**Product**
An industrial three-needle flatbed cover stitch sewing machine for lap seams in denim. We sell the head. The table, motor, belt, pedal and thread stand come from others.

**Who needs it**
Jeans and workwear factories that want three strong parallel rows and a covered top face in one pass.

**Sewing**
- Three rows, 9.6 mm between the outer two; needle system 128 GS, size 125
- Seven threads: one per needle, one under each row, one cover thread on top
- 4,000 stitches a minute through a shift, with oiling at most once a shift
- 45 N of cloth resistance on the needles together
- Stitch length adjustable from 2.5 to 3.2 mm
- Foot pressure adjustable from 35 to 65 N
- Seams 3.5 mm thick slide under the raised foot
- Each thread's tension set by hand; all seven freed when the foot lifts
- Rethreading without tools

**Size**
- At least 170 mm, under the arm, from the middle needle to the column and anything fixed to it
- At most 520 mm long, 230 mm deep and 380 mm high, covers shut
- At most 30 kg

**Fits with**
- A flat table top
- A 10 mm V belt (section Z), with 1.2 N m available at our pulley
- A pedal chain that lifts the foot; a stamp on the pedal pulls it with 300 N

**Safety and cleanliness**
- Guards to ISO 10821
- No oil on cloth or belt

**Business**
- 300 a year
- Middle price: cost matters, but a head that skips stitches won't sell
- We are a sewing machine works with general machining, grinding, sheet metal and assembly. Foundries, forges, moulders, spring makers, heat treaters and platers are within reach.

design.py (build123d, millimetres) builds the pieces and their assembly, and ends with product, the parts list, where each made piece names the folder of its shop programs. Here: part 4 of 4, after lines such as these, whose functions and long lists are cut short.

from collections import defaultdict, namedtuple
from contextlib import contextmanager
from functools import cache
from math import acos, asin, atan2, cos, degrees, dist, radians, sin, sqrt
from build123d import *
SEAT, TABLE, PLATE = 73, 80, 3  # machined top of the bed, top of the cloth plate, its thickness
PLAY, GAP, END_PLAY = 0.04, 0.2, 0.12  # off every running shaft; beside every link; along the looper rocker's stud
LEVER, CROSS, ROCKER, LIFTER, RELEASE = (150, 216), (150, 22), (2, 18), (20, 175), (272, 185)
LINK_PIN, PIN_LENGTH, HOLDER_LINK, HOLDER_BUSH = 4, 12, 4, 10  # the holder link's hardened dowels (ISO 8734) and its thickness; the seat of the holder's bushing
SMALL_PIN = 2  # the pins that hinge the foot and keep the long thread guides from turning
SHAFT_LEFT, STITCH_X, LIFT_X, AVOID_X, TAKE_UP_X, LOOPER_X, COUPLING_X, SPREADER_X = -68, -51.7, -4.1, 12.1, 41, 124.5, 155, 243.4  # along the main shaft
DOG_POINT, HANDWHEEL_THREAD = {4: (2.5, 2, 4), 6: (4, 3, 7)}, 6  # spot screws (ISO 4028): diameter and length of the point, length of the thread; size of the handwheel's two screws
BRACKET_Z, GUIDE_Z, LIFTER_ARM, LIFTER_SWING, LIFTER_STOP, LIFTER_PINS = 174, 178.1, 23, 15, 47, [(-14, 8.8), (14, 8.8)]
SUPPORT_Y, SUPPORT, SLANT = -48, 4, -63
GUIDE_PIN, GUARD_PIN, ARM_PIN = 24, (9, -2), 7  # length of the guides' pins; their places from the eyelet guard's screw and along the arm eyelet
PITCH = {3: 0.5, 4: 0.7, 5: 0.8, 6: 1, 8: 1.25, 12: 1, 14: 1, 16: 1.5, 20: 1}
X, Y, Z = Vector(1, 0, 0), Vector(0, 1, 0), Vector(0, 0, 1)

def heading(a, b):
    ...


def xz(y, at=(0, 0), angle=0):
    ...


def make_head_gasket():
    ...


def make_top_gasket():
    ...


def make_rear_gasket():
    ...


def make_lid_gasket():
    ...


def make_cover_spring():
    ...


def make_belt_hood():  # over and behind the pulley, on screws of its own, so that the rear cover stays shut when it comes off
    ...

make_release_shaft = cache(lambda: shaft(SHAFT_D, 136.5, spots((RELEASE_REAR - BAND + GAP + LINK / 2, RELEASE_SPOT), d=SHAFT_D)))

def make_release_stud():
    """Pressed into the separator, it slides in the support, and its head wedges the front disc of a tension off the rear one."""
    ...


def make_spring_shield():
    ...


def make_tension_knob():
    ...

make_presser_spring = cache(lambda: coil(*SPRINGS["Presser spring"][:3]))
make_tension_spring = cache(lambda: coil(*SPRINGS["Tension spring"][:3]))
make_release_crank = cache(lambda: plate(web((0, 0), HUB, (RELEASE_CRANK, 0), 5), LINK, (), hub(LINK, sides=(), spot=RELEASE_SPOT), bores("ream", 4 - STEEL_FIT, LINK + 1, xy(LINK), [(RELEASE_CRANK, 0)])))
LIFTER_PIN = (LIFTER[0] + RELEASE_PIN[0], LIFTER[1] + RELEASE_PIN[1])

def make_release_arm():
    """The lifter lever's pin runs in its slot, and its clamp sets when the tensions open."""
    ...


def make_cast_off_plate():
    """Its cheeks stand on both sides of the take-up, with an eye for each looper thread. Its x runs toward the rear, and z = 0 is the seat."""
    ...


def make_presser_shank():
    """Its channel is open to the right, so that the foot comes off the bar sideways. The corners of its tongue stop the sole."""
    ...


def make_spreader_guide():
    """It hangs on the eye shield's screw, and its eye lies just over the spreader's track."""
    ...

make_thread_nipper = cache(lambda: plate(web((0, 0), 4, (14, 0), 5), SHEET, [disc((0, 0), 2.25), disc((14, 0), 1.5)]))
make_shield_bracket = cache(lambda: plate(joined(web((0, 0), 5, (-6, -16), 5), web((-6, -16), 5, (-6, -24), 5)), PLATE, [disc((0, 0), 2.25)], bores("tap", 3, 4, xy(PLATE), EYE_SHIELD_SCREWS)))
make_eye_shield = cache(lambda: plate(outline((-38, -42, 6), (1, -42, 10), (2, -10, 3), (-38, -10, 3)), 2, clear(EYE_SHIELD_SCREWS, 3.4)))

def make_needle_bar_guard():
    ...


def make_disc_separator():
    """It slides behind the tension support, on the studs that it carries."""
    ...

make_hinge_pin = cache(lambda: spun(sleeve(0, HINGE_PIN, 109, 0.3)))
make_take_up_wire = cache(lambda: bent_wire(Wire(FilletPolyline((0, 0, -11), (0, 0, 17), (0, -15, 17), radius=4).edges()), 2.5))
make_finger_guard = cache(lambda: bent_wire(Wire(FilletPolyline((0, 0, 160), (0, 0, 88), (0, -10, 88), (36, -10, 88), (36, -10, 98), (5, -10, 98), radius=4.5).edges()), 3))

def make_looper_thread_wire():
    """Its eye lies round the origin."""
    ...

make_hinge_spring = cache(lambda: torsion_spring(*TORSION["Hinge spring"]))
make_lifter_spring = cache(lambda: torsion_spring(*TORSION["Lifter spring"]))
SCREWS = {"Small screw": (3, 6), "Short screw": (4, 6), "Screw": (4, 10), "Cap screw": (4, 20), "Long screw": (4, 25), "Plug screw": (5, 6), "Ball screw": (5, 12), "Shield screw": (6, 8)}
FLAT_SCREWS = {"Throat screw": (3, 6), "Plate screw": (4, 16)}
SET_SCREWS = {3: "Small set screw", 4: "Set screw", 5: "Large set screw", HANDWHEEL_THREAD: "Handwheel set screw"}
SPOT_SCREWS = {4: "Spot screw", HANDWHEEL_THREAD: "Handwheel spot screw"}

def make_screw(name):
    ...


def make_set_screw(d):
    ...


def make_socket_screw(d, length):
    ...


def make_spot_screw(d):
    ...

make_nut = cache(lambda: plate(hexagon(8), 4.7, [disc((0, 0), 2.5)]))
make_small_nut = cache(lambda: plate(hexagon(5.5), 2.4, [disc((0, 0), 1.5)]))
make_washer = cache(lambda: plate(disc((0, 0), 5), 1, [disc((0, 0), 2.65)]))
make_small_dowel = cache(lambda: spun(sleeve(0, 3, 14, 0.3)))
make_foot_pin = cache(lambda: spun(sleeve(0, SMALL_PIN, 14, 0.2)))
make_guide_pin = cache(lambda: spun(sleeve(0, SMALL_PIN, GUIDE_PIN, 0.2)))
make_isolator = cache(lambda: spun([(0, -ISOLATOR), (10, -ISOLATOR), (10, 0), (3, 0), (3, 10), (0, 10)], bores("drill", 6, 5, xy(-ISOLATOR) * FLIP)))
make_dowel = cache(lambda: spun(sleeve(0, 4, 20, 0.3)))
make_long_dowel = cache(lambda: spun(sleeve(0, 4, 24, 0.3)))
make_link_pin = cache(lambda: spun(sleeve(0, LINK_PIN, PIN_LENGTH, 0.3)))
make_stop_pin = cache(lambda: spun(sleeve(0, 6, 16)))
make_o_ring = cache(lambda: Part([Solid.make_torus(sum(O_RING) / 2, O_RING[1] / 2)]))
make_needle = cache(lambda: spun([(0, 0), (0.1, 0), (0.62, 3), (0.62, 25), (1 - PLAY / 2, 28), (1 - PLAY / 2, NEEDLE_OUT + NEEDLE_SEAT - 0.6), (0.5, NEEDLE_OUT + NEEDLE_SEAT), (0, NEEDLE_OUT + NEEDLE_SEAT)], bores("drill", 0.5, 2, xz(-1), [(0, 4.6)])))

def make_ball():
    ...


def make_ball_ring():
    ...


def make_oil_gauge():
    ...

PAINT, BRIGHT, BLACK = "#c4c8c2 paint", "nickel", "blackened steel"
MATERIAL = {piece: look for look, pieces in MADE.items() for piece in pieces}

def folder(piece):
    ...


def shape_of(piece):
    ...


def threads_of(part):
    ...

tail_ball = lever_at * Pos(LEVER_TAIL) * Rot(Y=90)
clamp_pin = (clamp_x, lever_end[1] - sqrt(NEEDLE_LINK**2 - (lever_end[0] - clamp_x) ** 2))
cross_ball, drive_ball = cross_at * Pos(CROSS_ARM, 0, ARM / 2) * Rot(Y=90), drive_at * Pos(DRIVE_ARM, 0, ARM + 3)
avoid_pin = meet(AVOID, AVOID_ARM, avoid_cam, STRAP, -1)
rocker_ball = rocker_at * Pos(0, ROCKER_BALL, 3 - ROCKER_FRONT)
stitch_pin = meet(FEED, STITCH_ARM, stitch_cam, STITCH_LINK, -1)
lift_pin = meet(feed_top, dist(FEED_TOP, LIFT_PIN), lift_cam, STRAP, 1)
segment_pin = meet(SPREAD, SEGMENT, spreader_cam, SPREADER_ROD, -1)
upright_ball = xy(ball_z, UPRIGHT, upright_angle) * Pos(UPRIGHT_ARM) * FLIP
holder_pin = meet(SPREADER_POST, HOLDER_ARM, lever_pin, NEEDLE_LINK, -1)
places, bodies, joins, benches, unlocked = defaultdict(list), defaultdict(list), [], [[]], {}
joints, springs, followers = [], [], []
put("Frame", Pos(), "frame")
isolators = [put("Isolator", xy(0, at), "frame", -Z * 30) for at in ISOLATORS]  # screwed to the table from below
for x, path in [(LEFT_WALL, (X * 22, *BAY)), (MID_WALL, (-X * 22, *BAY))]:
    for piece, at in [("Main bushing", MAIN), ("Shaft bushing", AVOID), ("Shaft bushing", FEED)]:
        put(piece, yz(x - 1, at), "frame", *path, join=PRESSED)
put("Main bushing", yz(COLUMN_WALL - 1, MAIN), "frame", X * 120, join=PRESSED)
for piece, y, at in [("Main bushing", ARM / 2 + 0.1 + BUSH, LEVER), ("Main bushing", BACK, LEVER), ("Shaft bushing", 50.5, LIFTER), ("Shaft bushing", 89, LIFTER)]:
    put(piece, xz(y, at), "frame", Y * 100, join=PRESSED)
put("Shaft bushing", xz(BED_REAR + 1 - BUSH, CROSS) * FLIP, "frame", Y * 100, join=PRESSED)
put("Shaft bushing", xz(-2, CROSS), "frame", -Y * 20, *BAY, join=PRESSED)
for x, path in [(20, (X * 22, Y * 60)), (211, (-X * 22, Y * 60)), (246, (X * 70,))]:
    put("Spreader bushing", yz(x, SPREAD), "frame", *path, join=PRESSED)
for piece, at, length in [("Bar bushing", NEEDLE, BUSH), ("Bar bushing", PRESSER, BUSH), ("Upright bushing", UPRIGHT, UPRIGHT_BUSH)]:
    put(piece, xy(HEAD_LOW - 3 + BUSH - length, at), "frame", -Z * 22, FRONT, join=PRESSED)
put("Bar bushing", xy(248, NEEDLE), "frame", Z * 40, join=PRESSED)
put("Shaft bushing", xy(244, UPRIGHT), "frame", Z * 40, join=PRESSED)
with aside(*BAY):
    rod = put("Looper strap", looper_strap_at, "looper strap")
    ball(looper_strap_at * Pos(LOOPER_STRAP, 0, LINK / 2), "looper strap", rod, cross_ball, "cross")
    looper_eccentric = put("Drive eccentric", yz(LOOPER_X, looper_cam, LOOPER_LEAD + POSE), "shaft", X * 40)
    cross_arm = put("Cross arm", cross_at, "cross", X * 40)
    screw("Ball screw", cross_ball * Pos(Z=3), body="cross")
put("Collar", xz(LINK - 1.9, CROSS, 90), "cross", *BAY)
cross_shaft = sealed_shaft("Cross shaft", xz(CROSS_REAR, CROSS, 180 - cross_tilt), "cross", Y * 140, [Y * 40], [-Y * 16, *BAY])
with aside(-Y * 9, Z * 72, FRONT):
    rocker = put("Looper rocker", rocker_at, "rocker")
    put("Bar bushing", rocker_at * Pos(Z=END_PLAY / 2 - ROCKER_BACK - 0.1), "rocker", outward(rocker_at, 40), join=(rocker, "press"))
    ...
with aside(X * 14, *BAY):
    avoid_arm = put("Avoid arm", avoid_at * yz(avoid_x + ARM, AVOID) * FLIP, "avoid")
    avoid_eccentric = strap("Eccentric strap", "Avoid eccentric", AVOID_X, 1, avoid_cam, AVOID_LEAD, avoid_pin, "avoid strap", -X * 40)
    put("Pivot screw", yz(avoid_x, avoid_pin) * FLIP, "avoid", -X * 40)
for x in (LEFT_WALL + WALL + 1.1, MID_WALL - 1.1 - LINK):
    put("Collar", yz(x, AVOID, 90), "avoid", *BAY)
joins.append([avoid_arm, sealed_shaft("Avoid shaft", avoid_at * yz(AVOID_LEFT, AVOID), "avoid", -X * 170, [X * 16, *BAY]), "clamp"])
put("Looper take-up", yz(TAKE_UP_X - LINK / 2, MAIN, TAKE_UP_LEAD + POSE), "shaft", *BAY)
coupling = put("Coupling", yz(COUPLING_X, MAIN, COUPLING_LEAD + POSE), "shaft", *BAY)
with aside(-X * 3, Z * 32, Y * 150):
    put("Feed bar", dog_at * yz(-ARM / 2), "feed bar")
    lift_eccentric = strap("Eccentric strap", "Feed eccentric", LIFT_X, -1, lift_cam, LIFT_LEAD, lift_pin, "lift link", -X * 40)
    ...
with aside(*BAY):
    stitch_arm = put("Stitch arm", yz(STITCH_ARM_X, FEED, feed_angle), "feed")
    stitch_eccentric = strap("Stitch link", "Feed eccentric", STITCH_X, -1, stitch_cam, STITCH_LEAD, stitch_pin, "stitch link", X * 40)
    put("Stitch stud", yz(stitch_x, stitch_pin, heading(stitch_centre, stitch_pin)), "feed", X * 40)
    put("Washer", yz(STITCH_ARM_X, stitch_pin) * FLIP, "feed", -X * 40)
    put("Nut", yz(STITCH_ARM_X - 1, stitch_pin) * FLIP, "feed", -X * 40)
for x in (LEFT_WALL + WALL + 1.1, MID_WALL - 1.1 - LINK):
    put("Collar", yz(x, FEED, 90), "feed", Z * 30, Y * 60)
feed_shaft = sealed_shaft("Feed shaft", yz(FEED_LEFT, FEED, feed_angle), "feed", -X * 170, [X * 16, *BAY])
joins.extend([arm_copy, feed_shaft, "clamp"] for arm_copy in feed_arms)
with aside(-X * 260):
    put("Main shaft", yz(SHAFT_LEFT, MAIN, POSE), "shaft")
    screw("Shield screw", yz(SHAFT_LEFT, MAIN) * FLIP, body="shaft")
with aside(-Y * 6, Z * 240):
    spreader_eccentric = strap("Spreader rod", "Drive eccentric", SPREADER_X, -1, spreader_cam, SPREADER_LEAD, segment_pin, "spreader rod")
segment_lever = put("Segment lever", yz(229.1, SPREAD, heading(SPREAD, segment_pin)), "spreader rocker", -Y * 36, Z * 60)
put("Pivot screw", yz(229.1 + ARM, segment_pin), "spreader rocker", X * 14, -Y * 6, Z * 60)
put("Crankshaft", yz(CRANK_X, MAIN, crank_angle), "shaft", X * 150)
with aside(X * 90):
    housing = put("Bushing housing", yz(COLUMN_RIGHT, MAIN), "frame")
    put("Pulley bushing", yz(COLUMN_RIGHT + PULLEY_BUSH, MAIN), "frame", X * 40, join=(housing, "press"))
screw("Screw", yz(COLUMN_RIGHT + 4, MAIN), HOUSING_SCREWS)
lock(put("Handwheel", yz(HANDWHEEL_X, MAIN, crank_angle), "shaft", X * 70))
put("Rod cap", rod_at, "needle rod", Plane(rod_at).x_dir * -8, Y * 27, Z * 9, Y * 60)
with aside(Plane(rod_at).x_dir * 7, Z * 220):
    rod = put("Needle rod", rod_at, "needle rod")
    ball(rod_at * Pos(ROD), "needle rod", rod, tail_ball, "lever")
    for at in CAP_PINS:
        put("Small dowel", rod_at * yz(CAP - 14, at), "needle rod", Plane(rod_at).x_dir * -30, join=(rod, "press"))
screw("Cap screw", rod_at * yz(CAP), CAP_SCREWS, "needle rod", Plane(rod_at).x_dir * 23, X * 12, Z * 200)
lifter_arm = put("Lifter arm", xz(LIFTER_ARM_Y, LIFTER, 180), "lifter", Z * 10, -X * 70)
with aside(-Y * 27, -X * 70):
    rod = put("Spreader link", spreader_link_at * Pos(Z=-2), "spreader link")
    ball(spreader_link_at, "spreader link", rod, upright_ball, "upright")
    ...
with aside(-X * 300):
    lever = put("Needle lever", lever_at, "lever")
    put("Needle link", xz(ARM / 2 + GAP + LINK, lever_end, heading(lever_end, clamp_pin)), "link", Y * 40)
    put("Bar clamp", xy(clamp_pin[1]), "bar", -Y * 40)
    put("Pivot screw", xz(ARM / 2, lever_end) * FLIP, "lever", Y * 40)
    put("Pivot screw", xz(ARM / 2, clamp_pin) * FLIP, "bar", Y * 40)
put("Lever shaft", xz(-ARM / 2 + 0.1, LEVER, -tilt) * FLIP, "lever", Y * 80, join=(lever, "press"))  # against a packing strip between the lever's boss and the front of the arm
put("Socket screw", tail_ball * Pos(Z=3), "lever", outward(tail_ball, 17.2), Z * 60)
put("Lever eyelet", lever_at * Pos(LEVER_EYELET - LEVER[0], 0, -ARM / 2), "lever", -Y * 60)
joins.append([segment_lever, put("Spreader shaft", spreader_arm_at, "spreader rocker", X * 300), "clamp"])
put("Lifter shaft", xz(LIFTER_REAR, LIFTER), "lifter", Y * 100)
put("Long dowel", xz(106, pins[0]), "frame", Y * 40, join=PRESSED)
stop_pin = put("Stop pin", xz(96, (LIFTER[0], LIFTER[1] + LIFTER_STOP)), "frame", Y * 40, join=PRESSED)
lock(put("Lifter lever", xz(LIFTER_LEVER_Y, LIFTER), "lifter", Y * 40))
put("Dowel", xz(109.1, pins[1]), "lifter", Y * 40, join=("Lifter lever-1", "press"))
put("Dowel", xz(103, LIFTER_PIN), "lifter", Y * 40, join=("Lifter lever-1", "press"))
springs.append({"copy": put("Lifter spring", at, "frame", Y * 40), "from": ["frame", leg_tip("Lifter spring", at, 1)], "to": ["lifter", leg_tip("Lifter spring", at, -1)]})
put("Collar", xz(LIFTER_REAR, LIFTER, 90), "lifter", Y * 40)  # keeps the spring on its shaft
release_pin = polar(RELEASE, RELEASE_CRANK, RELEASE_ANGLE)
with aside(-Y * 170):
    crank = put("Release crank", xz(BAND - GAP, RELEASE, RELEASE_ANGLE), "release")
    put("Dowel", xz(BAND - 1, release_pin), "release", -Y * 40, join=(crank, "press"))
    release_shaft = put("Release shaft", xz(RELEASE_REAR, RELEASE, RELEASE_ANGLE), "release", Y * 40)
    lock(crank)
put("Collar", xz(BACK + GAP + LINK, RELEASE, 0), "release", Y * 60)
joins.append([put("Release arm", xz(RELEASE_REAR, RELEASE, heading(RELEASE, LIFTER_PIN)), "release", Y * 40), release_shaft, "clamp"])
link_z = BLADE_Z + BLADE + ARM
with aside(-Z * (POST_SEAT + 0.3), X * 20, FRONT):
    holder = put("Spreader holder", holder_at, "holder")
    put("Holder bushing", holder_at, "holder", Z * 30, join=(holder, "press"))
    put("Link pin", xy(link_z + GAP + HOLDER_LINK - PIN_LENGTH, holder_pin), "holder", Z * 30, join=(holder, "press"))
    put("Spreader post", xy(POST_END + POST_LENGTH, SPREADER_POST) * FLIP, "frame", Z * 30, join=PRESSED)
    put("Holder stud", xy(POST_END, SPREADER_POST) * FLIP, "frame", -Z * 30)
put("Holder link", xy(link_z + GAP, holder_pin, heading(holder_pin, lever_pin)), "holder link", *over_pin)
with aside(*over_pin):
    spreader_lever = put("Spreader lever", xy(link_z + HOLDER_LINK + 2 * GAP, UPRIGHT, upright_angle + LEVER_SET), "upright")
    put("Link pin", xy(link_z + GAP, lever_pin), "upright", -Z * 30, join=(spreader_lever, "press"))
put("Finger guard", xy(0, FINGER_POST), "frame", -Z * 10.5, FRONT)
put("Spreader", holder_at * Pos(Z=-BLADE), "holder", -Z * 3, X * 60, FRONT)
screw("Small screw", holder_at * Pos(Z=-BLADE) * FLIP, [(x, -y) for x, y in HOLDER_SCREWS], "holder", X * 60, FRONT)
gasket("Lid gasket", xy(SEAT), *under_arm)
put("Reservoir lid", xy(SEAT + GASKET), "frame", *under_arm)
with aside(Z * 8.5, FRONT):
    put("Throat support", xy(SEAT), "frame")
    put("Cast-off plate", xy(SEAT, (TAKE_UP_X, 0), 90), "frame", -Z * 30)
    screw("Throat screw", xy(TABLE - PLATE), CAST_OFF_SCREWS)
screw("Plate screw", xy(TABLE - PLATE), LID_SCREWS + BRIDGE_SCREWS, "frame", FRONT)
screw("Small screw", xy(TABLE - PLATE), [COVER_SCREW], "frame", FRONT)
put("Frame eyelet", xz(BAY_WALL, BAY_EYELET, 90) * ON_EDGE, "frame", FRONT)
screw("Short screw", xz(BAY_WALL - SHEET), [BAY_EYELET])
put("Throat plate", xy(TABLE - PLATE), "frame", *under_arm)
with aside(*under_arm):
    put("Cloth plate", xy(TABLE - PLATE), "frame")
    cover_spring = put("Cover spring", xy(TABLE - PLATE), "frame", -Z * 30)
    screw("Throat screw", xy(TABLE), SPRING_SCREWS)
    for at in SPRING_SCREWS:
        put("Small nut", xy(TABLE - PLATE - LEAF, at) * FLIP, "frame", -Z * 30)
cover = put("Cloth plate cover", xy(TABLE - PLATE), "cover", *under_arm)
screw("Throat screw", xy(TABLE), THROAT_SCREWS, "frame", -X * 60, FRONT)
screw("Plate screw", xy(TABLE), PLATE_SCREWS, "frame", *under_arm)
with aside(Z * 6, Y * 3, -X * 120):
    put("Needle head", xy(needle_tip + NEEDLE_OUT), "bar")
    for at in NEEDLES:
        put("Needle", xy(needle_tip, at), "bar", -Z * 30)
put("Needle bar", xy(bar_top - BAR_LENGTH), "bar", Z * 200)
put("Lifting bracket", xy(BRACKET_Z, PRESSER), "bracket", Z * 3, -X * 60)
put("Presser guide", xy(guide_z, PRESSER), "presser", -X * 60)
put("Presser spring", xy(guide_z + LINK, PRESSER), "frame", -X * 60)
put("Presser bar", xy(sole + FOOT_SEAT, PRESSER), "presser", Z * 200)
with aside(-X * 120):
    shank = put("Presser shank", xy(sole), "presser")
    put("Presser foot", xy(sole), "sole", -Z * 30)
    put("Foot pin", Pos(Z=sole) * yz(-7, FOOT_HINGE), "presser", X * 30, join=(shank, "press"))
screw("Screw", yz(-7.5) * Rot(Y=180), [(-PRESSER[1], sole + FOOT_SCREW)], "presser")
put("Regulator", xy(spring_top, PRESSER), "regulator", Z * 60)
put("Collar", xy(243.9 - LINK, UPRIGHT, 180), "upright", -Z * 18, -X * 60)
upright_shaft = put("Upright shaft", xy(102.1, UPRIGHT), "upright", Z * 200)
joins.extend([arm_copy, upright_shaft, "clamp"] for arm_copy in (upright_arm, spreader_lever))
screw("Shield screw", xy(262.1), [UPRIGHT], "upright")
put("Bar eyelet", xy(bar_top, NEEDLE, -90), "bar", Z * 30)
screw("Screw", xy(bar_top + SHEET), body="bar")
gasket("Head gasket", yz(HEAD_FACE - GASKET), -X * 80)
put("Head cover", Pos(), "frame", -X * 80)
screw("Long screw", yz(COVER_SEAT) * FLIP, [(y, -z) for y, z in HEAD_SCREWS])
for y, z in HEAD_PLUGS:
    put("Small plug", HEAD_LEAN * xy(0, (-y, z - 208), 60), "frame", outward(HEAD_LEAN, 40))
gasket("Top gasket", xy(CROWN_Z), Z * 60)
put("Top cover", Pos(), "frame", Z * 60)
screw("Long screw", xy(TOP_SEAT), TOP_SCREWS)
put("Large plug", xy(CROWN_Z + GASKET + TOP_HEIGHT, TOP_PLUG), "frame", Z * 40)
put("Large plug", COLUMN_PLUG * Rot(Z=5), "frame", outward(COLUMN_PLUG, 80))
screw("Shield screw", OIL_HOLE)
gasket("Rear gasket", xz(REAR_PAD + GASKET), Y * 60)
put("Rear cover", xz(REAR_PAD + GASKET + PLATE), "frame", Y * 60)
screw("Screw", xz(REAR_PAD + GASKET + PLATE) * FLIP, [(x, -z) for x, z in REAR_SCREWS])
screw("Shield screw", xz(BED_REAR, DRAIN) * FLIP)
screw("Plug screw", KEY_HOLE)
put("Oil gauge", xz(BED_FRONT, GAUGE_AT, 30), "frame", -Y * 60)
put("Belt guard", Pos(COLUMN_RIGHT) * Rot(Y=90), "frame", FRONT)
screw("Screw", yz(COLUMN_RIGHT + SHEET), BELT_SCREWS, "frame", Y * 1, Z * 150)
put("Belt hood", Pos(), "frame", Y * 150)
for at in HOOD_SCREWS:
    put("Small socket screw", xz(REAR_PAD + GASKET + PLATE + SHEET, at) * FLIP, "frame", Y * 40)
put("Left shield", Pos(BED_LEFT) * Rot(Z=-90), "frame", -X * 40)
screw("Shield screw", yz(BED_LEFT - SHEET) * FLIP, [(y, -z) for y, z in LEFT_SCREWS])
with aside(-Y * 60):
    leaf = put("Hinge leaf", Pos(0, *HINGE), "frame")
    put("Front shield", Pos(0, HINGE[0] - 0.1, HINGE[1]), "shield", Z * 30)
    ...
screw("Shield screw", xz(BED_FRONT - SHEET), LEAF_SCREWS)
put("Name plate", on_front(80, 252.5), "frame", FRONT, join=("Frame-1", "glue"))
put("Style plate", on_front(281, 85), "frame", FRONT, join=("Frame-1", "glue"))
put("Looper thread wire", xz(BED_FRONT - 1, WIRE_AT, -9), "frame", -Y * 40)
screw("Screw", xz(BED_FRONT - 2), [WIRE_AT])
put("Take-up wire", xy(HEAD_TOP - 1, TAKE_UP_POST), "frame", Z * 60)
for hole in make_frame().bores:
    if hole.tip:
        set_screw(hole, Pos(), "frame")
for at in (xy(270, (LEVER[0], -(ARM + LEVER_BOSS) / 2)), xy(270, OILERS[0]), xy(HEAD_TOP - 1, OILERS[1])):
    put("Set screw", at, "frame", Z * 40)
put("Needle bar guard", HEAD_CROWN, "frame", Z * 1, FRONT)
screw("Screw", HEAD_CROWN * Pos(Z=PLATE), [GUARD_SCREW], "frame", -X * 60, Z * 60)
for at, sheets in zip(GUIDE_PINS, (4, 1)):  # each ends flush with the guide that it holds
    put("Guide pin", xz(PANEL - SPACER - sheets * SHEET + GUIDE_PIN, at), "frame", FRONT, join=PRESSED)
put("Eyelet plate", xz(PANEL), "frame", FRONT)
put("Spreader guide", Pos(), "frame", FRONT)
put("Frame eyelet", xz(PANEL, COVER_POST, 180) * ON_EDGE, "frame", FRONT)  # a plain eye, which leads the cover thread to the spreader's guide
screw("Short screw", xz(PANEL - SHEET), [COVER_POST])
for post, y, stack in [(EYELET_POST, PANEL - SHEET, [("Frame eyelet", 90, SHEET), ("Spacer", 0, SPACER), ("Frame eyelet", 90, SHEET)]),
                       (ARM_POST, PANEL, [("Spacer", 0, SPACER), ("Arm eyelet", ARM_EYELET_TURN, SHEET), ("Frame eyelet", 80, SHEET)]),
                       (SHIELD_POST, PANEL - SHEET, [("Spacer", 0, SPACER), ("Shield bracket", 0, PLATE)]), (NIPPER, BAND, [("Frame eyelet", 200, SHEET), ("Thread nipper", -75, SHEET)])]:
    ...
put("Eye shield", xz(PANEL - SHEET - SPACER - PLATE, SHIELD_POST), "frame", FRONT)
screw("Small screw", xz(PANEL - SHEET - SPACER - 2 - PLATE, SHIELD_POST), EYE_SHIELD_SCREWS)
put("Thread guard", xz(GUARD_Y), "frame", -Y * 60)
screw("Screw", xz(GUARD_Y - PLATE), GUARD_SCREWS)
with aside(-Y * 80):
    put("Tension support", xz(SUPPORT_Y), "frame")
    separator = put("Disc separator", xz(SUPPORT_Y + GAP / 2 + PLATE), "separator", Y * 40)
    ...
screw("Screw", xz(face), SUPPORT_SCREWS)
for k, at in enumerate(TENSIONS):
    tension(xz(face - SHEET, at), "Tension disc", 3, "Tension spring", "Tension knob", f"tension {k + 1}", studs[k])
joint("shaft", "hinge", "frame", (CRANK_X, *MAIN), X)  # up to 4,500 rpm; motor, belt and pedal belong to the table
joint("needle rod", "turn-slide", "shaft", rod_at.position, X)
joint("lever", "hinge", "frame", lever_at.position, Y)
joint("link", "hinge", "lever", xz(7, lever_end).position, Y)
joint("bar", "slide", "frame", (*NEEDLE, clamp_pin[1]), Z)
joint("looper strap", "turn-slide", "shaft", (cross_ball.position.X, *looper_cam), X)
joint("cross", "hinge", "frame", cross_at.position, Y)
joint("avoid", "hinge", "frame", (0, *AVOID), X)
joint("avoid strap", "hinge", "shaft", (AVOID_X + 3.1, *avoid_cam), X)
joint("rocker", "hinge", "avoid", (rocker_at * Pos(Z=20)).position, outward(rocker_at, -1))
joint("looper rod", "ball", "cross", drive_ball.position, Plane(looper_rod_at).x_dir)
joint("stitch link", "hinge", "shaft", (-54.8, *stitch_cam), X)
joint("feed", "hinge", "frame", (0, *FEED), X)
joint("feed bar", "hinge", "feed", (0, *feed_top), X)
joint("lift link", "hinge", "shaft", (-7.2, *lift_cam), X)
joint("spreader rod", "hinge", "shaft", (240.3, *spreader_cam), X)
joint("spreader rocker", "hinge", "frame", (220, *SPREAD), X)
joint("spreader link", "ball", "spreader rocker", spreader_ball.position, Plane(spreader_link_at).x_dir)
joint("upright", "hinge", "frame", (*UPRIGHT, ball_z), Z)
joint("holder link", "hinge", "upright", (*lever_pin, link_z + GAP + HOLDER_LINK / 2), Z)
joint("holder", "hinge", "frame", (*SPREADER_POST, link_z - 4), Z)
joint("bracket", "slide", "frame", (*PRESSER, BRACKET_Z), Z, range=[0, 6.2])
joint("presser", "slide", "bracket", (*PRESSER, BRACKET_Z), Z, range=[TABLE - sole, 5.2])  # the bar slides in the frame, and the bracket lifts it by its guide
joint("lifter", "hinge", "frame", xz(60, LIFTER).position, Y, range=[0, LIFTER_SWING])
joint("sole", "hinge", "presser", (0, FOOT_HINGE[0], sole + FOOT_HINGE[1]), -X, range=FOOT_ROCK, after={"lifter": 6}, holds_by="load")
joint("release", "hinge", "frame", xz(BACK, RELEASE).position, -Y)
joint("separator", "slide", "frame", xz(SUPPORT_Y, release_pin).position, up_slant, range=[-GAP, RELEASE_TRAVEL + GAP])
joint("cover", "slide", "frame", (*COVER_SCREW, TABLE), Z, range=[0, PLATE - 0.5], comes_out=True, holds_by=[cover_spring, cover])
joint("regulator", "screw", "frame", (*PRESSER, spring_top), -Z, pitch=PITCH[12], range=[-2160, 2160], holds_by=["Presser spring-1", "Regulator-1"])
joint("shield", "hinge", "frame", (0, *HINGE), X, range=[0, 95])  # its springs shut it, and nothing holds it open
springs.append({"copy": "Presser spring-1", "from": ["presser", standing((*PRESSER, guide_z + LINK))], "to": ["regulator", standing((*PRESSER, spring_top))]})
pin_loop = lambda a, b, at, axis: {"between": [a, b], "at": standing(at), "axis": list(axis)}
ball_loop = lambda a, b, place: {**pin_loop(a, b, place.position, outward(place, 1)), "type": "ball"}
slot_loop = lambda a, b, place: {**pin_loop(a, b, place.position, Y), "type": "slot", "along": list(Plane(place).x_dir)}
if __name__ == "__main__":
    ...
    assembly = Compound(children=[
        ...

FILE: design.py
        *[place * make_needle_bar_guard() for place in places["Needle bar guard"]],  # Needle bar guard
        *[place * make_thread_nipper() for place in places["Thread nipper"]],  # Thread nipper
        *[place * make_shield_bracket() for place in places["Shield bracket"]],  # Shield bracket
        *[place * make_take_up_wire() for place in places["Take-up wire"]],  # Take-up wire
        *[place * make_finger_guard() for place in places["Finger guard"]],  # Finger guard
        *[place * make_spreader_guide() for place in places["Spreader guide"]],  # Spreader guide
        *[place * make_looper_thread_wire() for place in places["Looper thread wire"]],  # Looper thread wire
        *[place * make_hinge_pin() for place in places["Hinge pin"]],  # Hinge pin
        *[place * make_presser_shank() for place in places["Presser shank"]],  # Presser shank
        *[place * make_cast_off_plate() for place in places["Cast-off plate"]],  # Cast-off plate
        *[place * make_cover_spring() for place in places["Cover spring"]],  # Cover spring
        *[place * make_belt_hood() for place in places["Belt hood"]],  # Belt hood
        *[place * make_release_shaft() for place in places["Release shaft"]],  # Release shaft
        *[place * make_release_arm() for place in places["Release arm"]],  # Release arm
        *[place * make_release_crank() for place in places["Release crank"]],  # Release crank
        *[place * make_release_stud() for place in places["Release stud"]],  # Release stud
        *[place * make_disc_separator() for place in places["Disc separator"]],  # Disc separator
        *[place * make_tension_knob() for place in places["Tension knob"]],  # Tension knob
        *[place * make_spring_shield() for place in places["Spring shield"]],  # Spring shield
        *[place * make_eye_shield() for place in places["Eye shield"]],  # Eye shield
        *[place * make_head_gasket() for place in places["Head gasket"]],  # Head gasket
        *[place * make_top_gasket() for place in places["Top gasket"]],  # Top gasket
        *[place * make_rear_gasket() for place in places["Rear gasket"]],  # Rear gasket
        *[place * make_lid_gasket() for place in places["Lid gasket"]],  # Lid gasket
        *[place * make_presser_spring() for place in places["Presser spring"]],  # Presser spring
        *[place * make_tension_spring() for place in places["Tension spring"]],  # Tension spring
        *[place * make_hinge_spring() for place in places["Hinge spring"]],  # Hinge spring
        *[place * make_lifter_spring() for place in places["Lifter spring"]],  # Lifter spring
        *[place * make_nut() for place in places["Nut"]],  # Nut
        *[place * make_small_nut() for place in places["Small nut"]],  # Small nut
        *[place * make_washer() for place in places["Washer"]],  # Washer
        *[place * make_isolator() for place in places["Isolator"]],  # Isolator
        *[place * make_small_dowel() for place in places["Small dowel"]],  # Small dowel
        *[place * make_foot_pin() for place in places["Foot pin"]],  # Foot pin
        *[place * make_guide_pin() for place in places["Guide pin"]],  # Guide pin
        *[place * make_dowel() for place in places["Dowel"]],  # Dowel
        *[place * make_long_dowel() for place in places["Long dowel"]],  # Long dowel
        *[place * make_link_pin() for place in places["Link pin"]],  # Link pin
        *[place * make_stop_pin() for place in places["Stop pin"]],  # Stop pin
        *[place * make_o_ring() for place in places["O-ring"]],  # O-ring
        *[place * make_ball() for place in places["Ball"]],  # Ball
        *[place * make_ball_ring() for place in places["Ball ring"]],  # Ball ring
        *[place * make_needle() for place in places["Needle"]],  # Needle
        *[place * make_oil_gauge() for place in places["Oil gauge"]],  # Oil gauge
        *[place * make_screw("Small screw") for place in places["Small screw"]],  # Small screw
        *[place * make_screw("Short screw") for place in places["Short screw"]],  # Short screw
        *[place * make_screw("Screw") for place in places["Screw"]],  # Screw
        *[place * make_screw("Cap screw") for place in places["Cap screw"]],  # Cap screw
        *[place * make_screw("Long screw") for place in places["Long screw"]],  # Long screw
        *[place * make_screw("Plug screw") for place in places["Plug screw"]],  # Plug screw
        *[place * make_screw("Ball screw") for place in places["Ball screw"]],  # Ball screw
        *[place * make_socket_screw(5, 16) for place in places["Socket screw"]],  # Socket screw
        *[place * make_socket_screw(4, 12) for place in places["Small socket screw"]],  # Small socket screw

        *[place * make_spot_screw(4) for place in places["Spot screw"]],  # Spot screw

        *[place * make_spot_screw(HANDWHEEL_THREAD) for place in places["Handwheel spot screw"]],  # Handwheel spot screw
        *[place * make_screw("Shield screw") for place in places["Shield screw"]],  # Shield screw
        *[place * make_screw("Throat screw") for place in places["Throat screw"]],  # Throat screw
        *[place * make_screw("Plate screw") for place in places["Plate screw"]],  # Plate screw
        *[place * make_set_screw(4) for place in places["Set screw"]],  # Set screw
        *[place * make_set_screw(3) for place in places["Small set screw"]],  # Small set screw
        *[place * make_set_screw(5) for place in places["Large set screw"]],  # Large set screw
        *[place * make_set_screw(HANDWHEEL_THREAD) for place in places["Handwheel set screw"]],  # Handwheel set screw
    ])

    male = lambda d, length, pitch=None: [{"male": True, "d": d, "pitch": pitch or PITCH[d], "from": [0, 0, 0], "to": [0, 0, -length]}]
    product = {
        "name": "Three-needle flatbed cover stitch sewing machine",
        "yearly": 300,
        "pieces": {
            **{piece: {"folder": folder(piece), "material": material, "finish": finish, "threads": threads_of(shape_of(piece)), **({"flexible": True} if piece == "Cover spring" else {})}
               for piece, (material, finish) in MATERIAL.items()},
            **{name: {"bought": f"slotted {'countersunk screw DIN 963' if name in FLAT_SCREWS else 'pan head screw ISO 1580'} M{d}x{length}", "material": "steel", "finish": BRIGHT, "threads": male(d, length)}
               for name, (d, length) in {**SCREWS, **FLAT_SCREWS}.items()},
            "Socket screw": {"bought": "ISO4762 M5x16"},
            "Small socket screw": {"bought": "ISO4762 M4x12"},
            **{SPOT_SCREWS[d]: {"bought": f"set screw with dog point ISO 4028 M{d}x{length + thread}", "material": "steel", "finish": BLACK, "threads": male(d, thread)}
               for d, (_, length, thread) in DOG_POINT.items()},
            **{name: {"bought": f"ISO4026 M{d}x{d}"} for d, name in SET_SCREWS.items()},
            "Nut": {"bought": "ISO4032 M5"},
            "Small nut": {"bought": "ISO4032 M3"},
            "Washer": {"bought": "ISO7089 M5"},
            "Isolator": {"bought": "rubber-metal buffer 20x15, M6 stud and M6 nut, 55 Shore A", "material": "rubber NBR", "finish": "black rubber", "grams": 14,
                         "threads": [{"male": True, "d": 6, "pitch": PITCH[6], "from": [0, 0, 0], "to": [0, 0, 10]}]},
            "Small dowel": {"bought": "ISO2338 3x14"},
            "Foot pin": {"bought": f"ISO2338 {SMALL_PIN}x14"},
            "Guide pin": {"bought": f"grooved pin ISO 8745 {SMALL_PIN}x{GUIDE_PIN}", "material": "steel", "finish": BRIGHT},
            "Dowel": {"bought": "ISO2338 4x20"},
            "Long dowel": {"bought": "ISO2338 4x24"},
            "Link pin": {"bought": f"hardened dowel pin ISO 8734 {LINK_PIN}x{PIN_LENGTH}", "material": "steel", "finish": "steel"},
            "Stop pin": {"bought": "ISO2338 6x16"},
            "O-ring": {"bought": "ORING 7.5x1.5"},
            "Ball": {"bought": "spherical plain bearing GE5E", "material": "steel", "finish": "steel"},
            "Ball ring": {"bought": "spherical plain bearing GE5E", "material": "steel", "finish": "steel"},
            "Needle": {"bought": "sewing machine needle, system 128 GS, size 125", "material": "steel", "finish": "chrome"},
            "Oil gauge": {"bought": "oil sight glass M16x1.5", "material": "brass", "finish": "brass", "threads": male(16, 9)},
        },
        "bodies": dict(bodies),
        "joins": joins,
        "joints": joints,
        "loops": [
            ball_loop("needle rod", "lever", tail_ball), pin_loop("link", "bar", xz(7, clamp_pin).position, Y),
            ball_loop("looper strap", "cross", cross_ball), pin_loop("avoid strap", "avoid", (AVOID_X + 3.1, *avoid_pin), X), ball_loop("looper rod", "rocker", rocker_ball),
            pin_loop("stitch link", "feed", (-54.8, *stitch_pin), X), pin_loop("lift link", "feed bar", (-7.2, *lift_pin), X),
            pin_loop("spreader rod", "spreader rocker", (240.3, *segment_pin), X), ball_loop("spreader link", "upright", upright_ball),
            pin_loop("holder link", "holder", (*holder_pin, link_z + GAP + HOLDER_LINK / 2), Z),
            slot_loop("release", "lifter", xz(98.3, LIFTER_PIN, heading(RELEASE, LIFTER_PIN))), slot_loop("separator", "release", xz(SUPPORT_Y + PLATE / 2, release_pin, SLANT + 90))],
        "followers": followers + [{"joint": "bracket", "between": ["Lifting bracket-1", "Lifter arm-1"], "toward": -1}, {"joint": "presser", "between": ["Presser foot-1", "Feed dog-1"], "toward": -1}],

        "stops": [{"joint": "lifter", "at": at, "between": ["Lifter lever-1", stop_pin]} for at in (0, LIFTER_SWING)] + [{"joint": "shield", "at": 0, "between": ["Front shield-1", "Frame-1"]}],
        "springs": springs,
        "stands": False,
        "mounted": isolators,
        "tolerances": {"together": [["Needle rod", "Rod cap"]]},
        "order": benches[0],
        "show": [{"move": {"lifter": LIFTER_SWING}, "seconds": 0.8}, {"move": {"lifter": 0}, "seconds": 0.6}, {"move": {"shield": 90}, "seconds": 0.8},
                 {"move": {"shaft": 1440}, "seconds": 4, "steady": True}, {"move": {"shield": 0}, "seconds": 0.6}],
        "spec": {"work": [{"drive": "shaft", "by": "motor", "out": "bar", "travel": 32, "newtons": 45, "rated": 1200}], "loads": [{"joint": "lifter", "newtons": 300}]},
    }
